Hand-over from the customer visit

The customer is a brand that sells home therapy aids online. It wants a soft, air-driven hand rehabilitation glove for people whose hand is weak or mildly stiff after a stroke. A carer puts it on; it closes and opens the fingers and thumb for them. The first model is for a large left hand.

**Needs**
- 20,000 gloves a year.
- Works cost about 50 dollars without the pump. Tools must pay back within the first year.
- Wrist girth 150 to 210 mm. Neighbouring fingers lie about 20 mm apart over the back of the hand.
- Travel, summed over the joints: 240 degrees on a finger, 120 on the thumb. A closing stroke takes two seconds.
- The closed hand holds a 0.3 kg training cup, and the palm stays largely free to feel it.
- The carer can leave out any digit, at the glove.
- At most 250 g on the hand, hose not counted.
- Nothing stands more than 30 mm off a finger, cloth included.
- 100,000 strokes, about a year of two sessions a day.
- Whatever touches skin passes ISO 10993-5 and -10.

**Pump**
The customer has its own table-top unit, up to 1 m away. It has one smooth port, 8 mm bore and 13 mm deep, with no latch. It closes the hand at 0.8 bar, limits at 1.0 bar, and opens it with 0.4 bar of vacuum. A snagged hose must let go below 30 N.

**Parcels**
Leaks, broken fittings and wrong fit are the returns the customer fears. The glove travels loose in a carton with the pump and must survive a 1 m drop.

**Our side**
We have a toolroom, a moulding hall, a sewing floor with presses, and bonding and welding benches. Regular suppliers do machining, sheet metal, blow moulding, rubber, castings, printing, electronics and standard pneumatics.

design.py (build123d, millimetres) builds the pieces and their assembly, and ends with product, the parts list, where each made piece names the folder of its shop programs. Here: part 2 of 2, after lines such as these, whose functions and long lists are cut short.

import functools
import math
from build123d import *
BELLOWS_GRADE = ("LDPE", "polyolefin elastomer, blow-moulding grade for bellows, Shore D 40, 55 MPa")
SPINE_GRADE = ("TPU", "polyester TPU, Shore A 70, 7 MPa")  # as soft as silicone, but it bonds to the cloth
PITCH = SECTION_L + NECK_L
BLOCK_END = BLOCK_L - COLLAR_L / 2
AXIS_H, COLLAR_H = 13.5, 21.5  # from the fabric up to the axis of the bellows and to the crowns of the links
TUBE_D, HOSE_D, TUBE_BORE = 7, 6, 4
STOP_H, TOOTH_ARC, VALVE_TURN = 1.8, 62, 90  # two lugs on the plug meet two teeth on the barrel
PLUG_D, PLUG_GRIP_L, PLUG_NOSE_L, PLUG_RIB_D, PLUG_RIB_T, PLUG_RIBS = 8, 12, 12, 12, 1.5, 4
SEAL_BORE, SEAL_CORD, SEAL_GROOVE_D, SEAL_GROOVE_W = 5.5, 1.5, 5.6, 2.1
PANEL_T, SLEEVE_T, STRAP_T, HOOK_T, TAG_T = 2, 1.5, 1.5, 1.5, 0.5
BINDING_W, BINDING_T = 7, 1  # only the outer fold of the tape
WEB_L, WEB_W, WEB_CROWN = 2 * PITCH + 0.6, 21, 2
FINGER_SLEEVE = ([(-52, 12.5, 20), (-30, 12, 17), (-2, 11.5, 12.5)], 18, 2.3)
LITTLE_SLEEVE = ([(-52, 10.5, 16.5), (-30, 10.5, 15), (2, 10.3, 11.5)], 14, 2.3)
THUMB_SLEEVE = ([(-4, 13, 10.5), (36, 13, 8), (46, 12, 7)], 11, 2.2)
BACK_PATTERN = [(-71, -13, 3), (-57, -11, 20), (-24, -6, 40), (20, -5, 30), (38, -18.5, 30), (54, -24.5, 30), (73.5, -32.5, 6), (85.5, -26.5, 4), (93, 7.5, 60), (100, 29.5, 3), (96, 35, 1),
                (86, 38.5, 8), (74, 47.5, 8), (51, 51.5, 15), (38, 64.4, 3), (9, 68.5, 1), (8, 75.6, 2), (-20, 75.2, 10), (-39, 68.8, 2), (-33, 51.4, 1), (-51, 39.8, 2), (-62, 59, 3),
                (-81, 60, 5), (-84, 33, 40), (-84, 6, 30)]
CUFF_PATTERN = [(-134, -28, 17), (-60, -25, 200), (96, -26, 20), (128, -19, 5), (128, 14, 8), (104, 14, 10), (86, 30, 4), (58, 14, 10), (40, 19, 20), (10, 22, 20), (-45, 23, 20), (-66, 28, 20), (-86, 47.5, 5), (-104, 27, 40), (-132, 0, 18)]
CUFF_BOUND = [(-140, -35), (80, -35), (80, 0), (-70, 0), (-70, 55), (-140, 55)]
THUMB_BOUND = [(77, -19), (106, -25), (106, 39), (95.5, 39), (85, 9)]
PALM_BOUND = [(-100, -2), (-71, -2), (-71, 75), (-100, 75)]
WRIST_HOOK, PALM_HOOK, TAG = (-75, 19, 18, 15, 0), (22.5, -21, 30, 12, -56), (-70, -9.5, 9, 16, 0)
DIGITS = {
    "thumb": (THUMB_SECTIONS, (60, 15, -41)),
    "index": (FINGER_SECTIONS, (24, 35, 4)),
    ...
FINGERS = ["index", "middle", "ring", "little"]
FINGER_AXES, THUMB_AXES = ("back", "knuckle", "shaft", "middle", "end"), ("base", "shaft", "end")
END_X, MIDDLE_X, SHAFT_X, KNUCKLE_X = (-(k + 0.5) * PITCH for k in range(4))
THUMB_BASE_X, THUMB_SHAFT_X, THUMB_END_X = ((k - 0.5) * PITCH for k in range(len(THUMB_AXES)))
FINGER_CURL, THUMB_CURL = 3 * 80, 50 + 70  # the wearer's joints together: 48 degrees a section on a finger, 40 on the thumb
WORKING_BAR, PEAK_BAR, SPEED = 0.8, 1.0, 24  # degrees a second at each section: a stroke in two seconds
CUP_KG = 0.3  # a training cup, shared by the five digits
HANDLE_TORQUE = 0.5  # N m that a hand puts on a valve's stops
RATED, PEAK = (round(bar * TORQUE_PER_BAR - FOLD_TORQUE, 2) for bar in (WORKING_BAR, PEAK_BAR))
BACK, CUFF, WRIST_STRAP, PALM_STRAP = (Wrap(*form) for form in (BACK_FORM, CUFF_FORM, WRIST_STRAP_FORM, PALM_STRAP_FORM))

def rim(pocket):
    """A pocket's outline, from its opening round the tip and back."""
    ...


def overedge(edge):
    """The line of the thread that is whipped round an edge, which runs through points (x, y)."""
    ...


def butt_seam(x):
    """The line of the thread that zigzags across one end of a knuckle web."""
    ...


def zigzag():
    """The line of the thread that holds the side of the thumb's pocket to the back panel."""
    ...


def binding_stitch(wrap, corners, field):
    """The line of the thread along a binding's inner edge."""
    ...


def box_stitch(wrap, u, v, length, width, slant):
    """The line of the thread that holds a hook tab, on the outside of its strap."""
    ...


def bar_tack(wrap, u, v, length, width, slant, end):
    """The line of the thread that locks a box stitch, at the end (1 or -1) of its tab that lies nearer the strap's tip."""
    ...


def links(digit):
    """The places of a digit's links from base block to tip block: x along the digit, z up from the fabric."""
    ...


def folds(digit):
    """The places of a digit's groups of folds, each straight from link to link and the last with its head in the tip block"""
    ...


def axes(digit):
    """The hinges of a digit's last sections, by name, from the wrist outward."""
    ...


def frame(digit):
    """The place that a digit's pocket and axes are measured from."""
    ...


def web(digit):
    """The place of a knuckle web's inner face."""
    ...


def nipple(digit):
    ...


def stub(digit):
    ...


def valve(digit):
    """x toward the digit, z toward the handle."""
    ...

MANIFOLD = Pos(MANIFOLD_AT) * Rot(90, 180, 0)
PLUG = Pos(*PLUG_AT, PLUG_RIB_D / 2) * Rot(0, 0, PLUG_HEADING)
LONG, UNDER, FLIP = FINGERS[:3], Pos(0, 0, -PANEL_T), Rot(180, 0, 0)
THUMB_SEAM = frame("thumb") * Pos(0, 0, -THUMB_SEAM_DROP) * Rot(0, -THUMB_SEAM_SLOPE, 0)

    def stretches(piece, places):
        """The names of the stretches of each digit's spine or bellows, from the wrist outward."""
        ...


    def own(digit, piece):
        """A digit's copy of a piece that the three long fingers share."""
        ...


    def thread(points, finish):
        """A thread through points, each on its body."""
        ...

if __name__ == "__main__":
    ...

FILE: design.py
    def seam(place, line, parts, ends, finish):
        """A thread along a digit, which passes from each of its parts to the next at those x."""
        return thread([(parts[sum(p.X > x for x in ends)], (place * Pos(p)).position) for p in line], finish)

    NAVY_THREAD, BLACK_THREAD, BLUE_THREAD = "#0a1436 fabric", "#101012 fabric", "#1c5cb8 fabric"
    threads = [thread([("hand", p) for p in line], NAVY_THREAD) for line in (
        [(THUMB_SEAM * Pos(p)).position for p in zigzag()], box_stitch(WRIST_STRAP, *WRIST_HOOK), box_stitch(PALM_STRAP, *PALM_HOOK),
        bar_tack(WRIST_STRAP, *WRIST_HOOK, -1), bar_tack(PALM_STRAP, *PALM_HOOK, 1))]
    threads += [thread([("hand", p) for p in binding_stitch(*run)], BLACK_THREAD) for run in (
        (CUFF, CUFF_PATTERN, CUFF_BOUND), (BACK, BACK_PATTERN, THUMB_BOUND), (BACK, BACK_PATTERN, PALM_BOUND))]
    SPINES, ROWS = stretches("Spine", links), stretches("Bellows", folds)
    bodies, joins, joints, drives, slings, stops, flows, tools = {"hand": ["Cuff-1"]}, [], [], [], [], [], [], []
    wearer, build_aside, sew_pockets, fit_rows, fit_valves = ["Hand-1"], [], [], [], []
    for n, d in enumerate(DIGITS, 1):
        (block, *chain), row, places = SPINES[d], ROWS[d], links(d)[1:]
        strip, sleeve = own(d, "strip"), own(d, "sleeve")
        body, plug, mouth = (f"{piece}-{n}" for piece in ("Valve body", "Valve plug", "Inlet nipple"))
        inlet, branch = f"{d.title()} stub-1", f"{d.title()} branch-1"
        parts = ["hand", *(f"{d} {name}" for name in axes(d))]  # each bears the name of the joint that moves it
        still = len(row) - len(axes(d))

        if d == "thumb":
            flesh_parts, reach, cloths = ["Thumb root-1", "Thumb shaft-1", "Thumb end-1"], THUMB_CURL / len(THUMB_AXES), [strip] * len(THUMB_AXES)
        else:
            flesh_parts = [f"{d.title()} knuckle-1", f"{d.title()} root-1", *(own(d, name) for name in FINGER_AXES[2:])]
            reach, cloths = FINGER_CURL / len(FINGER_AXES), [f"Knuckle web-{n - 1}"] * 2 + [strip] * 3
        for k, (on, moves, axis, held) in enumerate(zip(parts, parts[1:], axes(d).values(), flesh_parts), still):
            bodies[moves] = [chain[k], row[k], held]
            joints += [{"name": moves, "type": "hinge", "on": on, "moves": moves, "at": axis.origin, "axis": axis.y_dir, "range": [0, reach], "flexes": chain[k]}]
            drives += [{"joint": moves, "by": [row[k - 1], chain[k]], "rated": RATED, "peak": PEAK, "speed": SPEED}]
        wearer += flesh_parts

        # A pocket folds between the links that it is fast to, and a web between the back panel and the pocket
        if d == "thumb":
            base, shaft, end = parts[1:]
            bodies[base] += [strip, sleeve]
            slings += [[strip, "hand", end], [sleeve, shaft, end]]
            joins += [[strip, "Back panel-1", "sew"]]
            threads += [seam(THUMB_SEAM, overedge(rim(THUMB_SLEEVE)), (base, shaft, end), (THUMB_SHAFT_X, THUMB_END_X), BLUE_THREAD)]
        else:
            (back, knuckle, shaft, middle, end), bridge, halfway = parts[1:], cloths[0], Pos(0, 0, PANEL_T / 2)
            bodies[back] += [bridge]
            bodies[middle] += [strip, sleeve]
            slings += [[bridge, "hand", middle], [strip, shaft, end], [sleeve, shaft, end]]
            joins += [[bridge, "Back panel-1", "sew"], [bridge, strip, "sew"]]
            threads += [seam(frame(d) * UNDER * halfway, overedge(rim(FINGER_SLEEVE if d in LONG else LITTLE_SLEEVE)), (shaft, middle, end), (MIDDLE_X, END_X), BLUE_THREAD)]
            threads += [seam(web(d) * halfway, overedge([(way * (WEB_L / 2 - WEB_CROWN), side * WEB_W / 2) for way in (-1, 1)]), (back, knuckle), (0,), BLUE_THREAD) for side in (-1, 1)]
            threads += [seam(web(d) * halfway, butt_seam(way * PITCH), (back, knuckle), (0,), NAVY_THREAD) for way in (-1, 1)]

        bodies[f"{d} cock"] = [plug]
        joints += [{"name": f"{d} valve", "type": "hinge", "on": "hand", "moves": f"{d} cock", "at": valve(d).position, "axis": valve(d).z_axis.direction, "range": [0, VALVE_TURN], "holds_by": [body, plug]}]
        stops += [{"joint": f"{d} valve", "at": angle, "between": [plug, body]} for angle in (0, VALVE_TURN)]
        tools += [{"on": chain[-1], "at": (places[-1] * Pos(BLOCK_END, 0, 0)).position, "payload_kg": CUP_KG / len(DIGITS)}]
        flows += [{"of": "air", "bar": PEAK_BAR, "in": (PLUG * Pos(PLUG_GRIP_L + PLUG_NOSE_L - 1, 0, 0)).position, "out": (places[-1] * Pos(2, 0, AXIS_H)).position,
                   "open": {f"{d} valve": 0}, "shut": {f"{d} valve": VALVE_TURN}, "bore": 2}]

        # The tube is shut in by the collars between its groups of folds; the whole underside of the strip is bonded to the cloth with polyurethane contact cement
        joins += [[link, cloth, "glue"] for link, cloth in zip(SPINES[d], ["Back panel-1"] * (1 + still) + cloths)]
        # Tongue and pocket are melted on a hot plate and pressed together, all joints of a spine in one stroke of a straight jig, whose steel shields lie between folds and strip
        joins += [[link, before, "weld"] for before, link in zip(SPINES[d], chain)]
        joins += [[sleeve, strip, "sew"], [mouth, row[0], "weld"]]  # hot jaws seal the tube all round the nipple's spigot
        joins += [[inlet, mouth, "press"], [inlet, body, "press"], [branch, body, "press"], [branch, "Manifold-1", "press"]]

        build_aside += [{"group": f"{d} actuator", "steps": [
            {"put": row[:1]},
            *({"put": [neck], "from": place.x_axis.direction, "travel": 25} for neck, place in zip(row[1:], folds(d)[1:])),  # one tube, listed by its stretches
            {"put": [mouth], "from": nipple(d).x_axis.direction, "travel": 15},
            {"put": chain[-1:], "from": places[-1].x_axis.direction, "travel": 30},
            *({"put": [link], "from": place.z_axis.direction, "travel": 25} for link, place in zip(chain[-2::-1], places[-2::-1])),
            {"put": [block], "from": nipple(d).x_axis.direction, "travel": 15}]}]
        sew_pockets += [{"put": [cloth], "in_place": "threaded"} for cloth in dict.fromkeys([*cloths, sleeve])]
        fit_rows += [{"put": [f"@{d} actuator"], "from": places[0].z_axis.direction, "travel": 40}]
        fit_valves += [{"put": [inlet], "from": stub(d).x_axis.direction, "travel": 10}]
        fit_valves += [{"put": fitting, "from": -valve(d).x_axis.direction, "travel": 8} for fitting in ([body, plug], [branch])]

    # The hook tabs grip the loop face of the cuff and the wrist strap; being closures, they are listed by their seams only
    joins += [[a + "-1", b + "-1", how] for a, b, how in [
        ("Back panel", "Cuff", "sew"), ("Wrist strap", "Cuff", "sew"), ("Palm strap", "Back panel", "sew"), ("Cuff binding", "Cuff", "sew"),
        ("Thumb binding", "Back panel", "sew"), ("Palm binding", "Back panel", "sew"), ("Cuff hook tab", "Cuff", "sew"), ("Wrist hook tab", "Wrist strap", "sew"),
        ("Palm hook tab", "Palm strap", "sew"), ("Size tag", "Cuff", "sew"),
        ("Hose", "Manifold", "glue"), ("Hose", "Hose plug", "press")]]

    def curl(digits, *angles):
        return {f"{d} {name}": angle for d in digits for name, angle in zip(axes(d), angles or [0] * len(FINGER_AXES))}

    def cocks(digits, angle):
        return {f"{d} valve": angle for d in digits}

    BLUE, BLACK, TAPE = "#0a3cb4 fabric", "#121214 fabric", "#27272a fabric"
    ACETAL, SPINE, BELLOWS = ("acetal (POM)", "white plastic"), (SPINE_GRADE[0], "#1440c4 plastic"), (BELLOWS_GRADE[0], "#141416 plastic")
    MADE = {
        "Cuff": ("fabric", BLACK), "Back panel": ("fabric", BLACK), "Wrist strap": ("fabric", BLUE), "Palm strap": ("fabric", BLUE),
        "Cuff hook tab": ("fabric", BLACK), "Wrist hook tab": ("fabric", BLACK), "Palm hook tab": ("fabric", BLACK), "Size tag": ("fabric", "#f0f0ee fabric"),
        "Knuckle web": ("fabric", BLUE), "Finger strip": ("fabric", BLUE), "Little strip": ("fabric", BLUE), "Thumb strip": ("fabric", BLUE),
        "Finger sleeve": ("fabric", BLUE), "Little sleeve": ("fabric", BLUE), "Thumb sleeve": ("fabric", BLUE),
        "Spine root": SPINE, "Spine stretch": SPINE, "Spine tip": SPINE, "Bellows root": BELLOWS, "Bellows stretch": BELLOWS, "Bellows tip": BELLOWS,
        "Inlet nipple": ("HDPE", "black plastic"), "Manifold": ("ABS", "black plastic"), "Hose plug": ACETAL,
    }
    pieces = {name: {"folder": name.lower().replace(" ", "_"), "material": material, "finish": finish} for name, (material, finish) in MADE.items()}
    for name, (_, grade) in (("Spine", SPINE_GRADE), ("Bellows", BELLOWS_GRADE)):
        for part in ("root", "stretch", "tip"):
            pieces[f"{name} {part}"] |= {"grade": grade, "flexible": True}
    for name in ("Finger sleeve", "Little sleeve", "Thumb sleeve"):
        pieces[name]["inside"] = BLACK
    for name in ("Cuff binding", "Thumb binding", "Palm binding"):
        pieces[name] = {"bought": f"elastic nylon binding tape {2 * BINDING_W + PANEL_T} wide, from the roll", "material": "fabric", "finish": TAPE}
    for name in ("Valve body", "Valve plug"):
        pieces[name] = {"bought": f"two-way stopcock valve, acetal, with barbs for {TUBE_BORE} mm tube, 2 bar", "material": ACETAL[0], "finish": ACETAL[1]}
    for name in (f"{digit.title()} {line}" for digit in DIGITS for line in ("stub", "branch")):
        pieces[name] = {"bought": f"silicone air hose {TUBE_D} x {TUBE_BORE}, cut to length", "material": "silicone", "finish": "black rubber", "tube": TUBE_D}
    pieces["Hose"] = {"bought": f"polyurethane air hose {HOSE_D} x {TUBE_BORE}, cut to length", "material": "TPU", "finish": "black plastic", "tube": HOSE_D}
    pieces["Plug seal"] = {"bought": f"ORING {SEAL_BORE}x{SEAL_CORD}"}
    pieces |= {copy.rpartition("-")[0]: {"bought": "soft training hand, left, in place of the wearer's", "material": "silicone", "finish": "#dcb09c plastic", "prop": True} for copy in wearer}

    product = {
        "name": "Pneumatic hand rehabilitation glove",
        "yearly": 20000,
        "pieces": pieces,
        "bodies": bodies,
        "joins": joins,
        "joints": joints,
        "stops": stops,
        "slings": slings,
        # Supply: no current reaches the glove, and it has no sensor, brake or board. One air line from the pump unit,
        # 0.8 bar to close and 0.4 bar of vacuum to open, runs through hose plug, hose and manifold; from there a branch,
        # a hand valve and a stub lead to each digit's bellows. The pump unit limits the pressure and vents the line.
        "cables": threads,
        "drives": drives,  # each section is the drive of its own hinge, and all with an open valve share one pressure
        "tools": tools,

        # All sewing is done first, flat, and the cloth then folded ("wound", "threaded"); the actuators go on last, so no needle comes near them.
        # Each actuator is built aside on its tube, sealed to its nipple and leak-tested: the tip block is pushed over the head, the slit collars are opened and clipped over the necks,
        # and the base block is pushed over the flange, with the first tongue bent aside. Only then is the spine welded shut, and rolled down on its straight seat
        "order": [
            {"put": ["Back panel-1"]},
            *sew_pockets,
            *[{"put": [f"{cloth}-1"], "in_place": "wound"} for cloth in (
                "Thumb binding", "Palm binding", "Cuff", "Size tag", "Cuff binding", "Cuff hook tab",
                "Wrist strap", "Wrist hook tab", "Palm strap", "Palm hook tab")],
            *build_aside,
            *fit_rows,
            *fit_valves,
            {"put": ["Manifold-1"], "from": -MANIFOLD.y_axis.direction, "travel": 10},
            {"put": ["Hose-1"], "in_place": "threaded"},
            {"put": ["Hose plug-1"], "from": PLUG.x_axis.direction, "travel": 10},
            {"put": ["Plug seal-1", "Plug seal-2"], "in_place": "opened"},
            {"put": wearer, "from": [0, 0, -1], "travel": 280},
        ],
        "show": [
            {"move": curl(LONG, 30, 34, 30, 30, 34) | curl(["little"], 20, 34, 30, 30, 34) | curl(["thumb"], 6, 5, 12), "seconds": 1.8},  # a fist
            {"move": curl(DIGITS), "seconds": 1.8},
            {"move": cocks(FINGERS[1:], VALVE_TURN), "seconds": 0.3},  # a pinch, with three fingers shut off
            {"move": curl(["index"], 12, 22, 22, 22, 22) | curl(["thumb"], 18, 7, 18), "seconds": 1},
            {"move": curl(DIGITS), "seconds": 1},
            {"move": cocks(["index"], VALVE_TURN), "seconds": 0.3},  # the thumb alone
            {"move": curl(["thumb"], 28, 12, 28), "seconds": 1.2},
            {"move": curl(["thumb"]) | cocks(["index"], 0), "seconds": 1},
            {"move": cocks(FINGERS, 0), "seconds": 0.3},
        ],
        "stands": False,
        "mounted": ["Cuff-1"],  # it is worn, and the cuff is strapped to the wrist
        "spec": {
            "grams": 220,
            "flows": flows,
            "loads": [*({"in": copy, "bar": PEAK_BAR} for copy in ("Manifold-1", "Valve body-1", "Bellows root-1")), {"joint": "thumb valve", "newton_metres": HANDLE_TORQUE}],
        },
    }
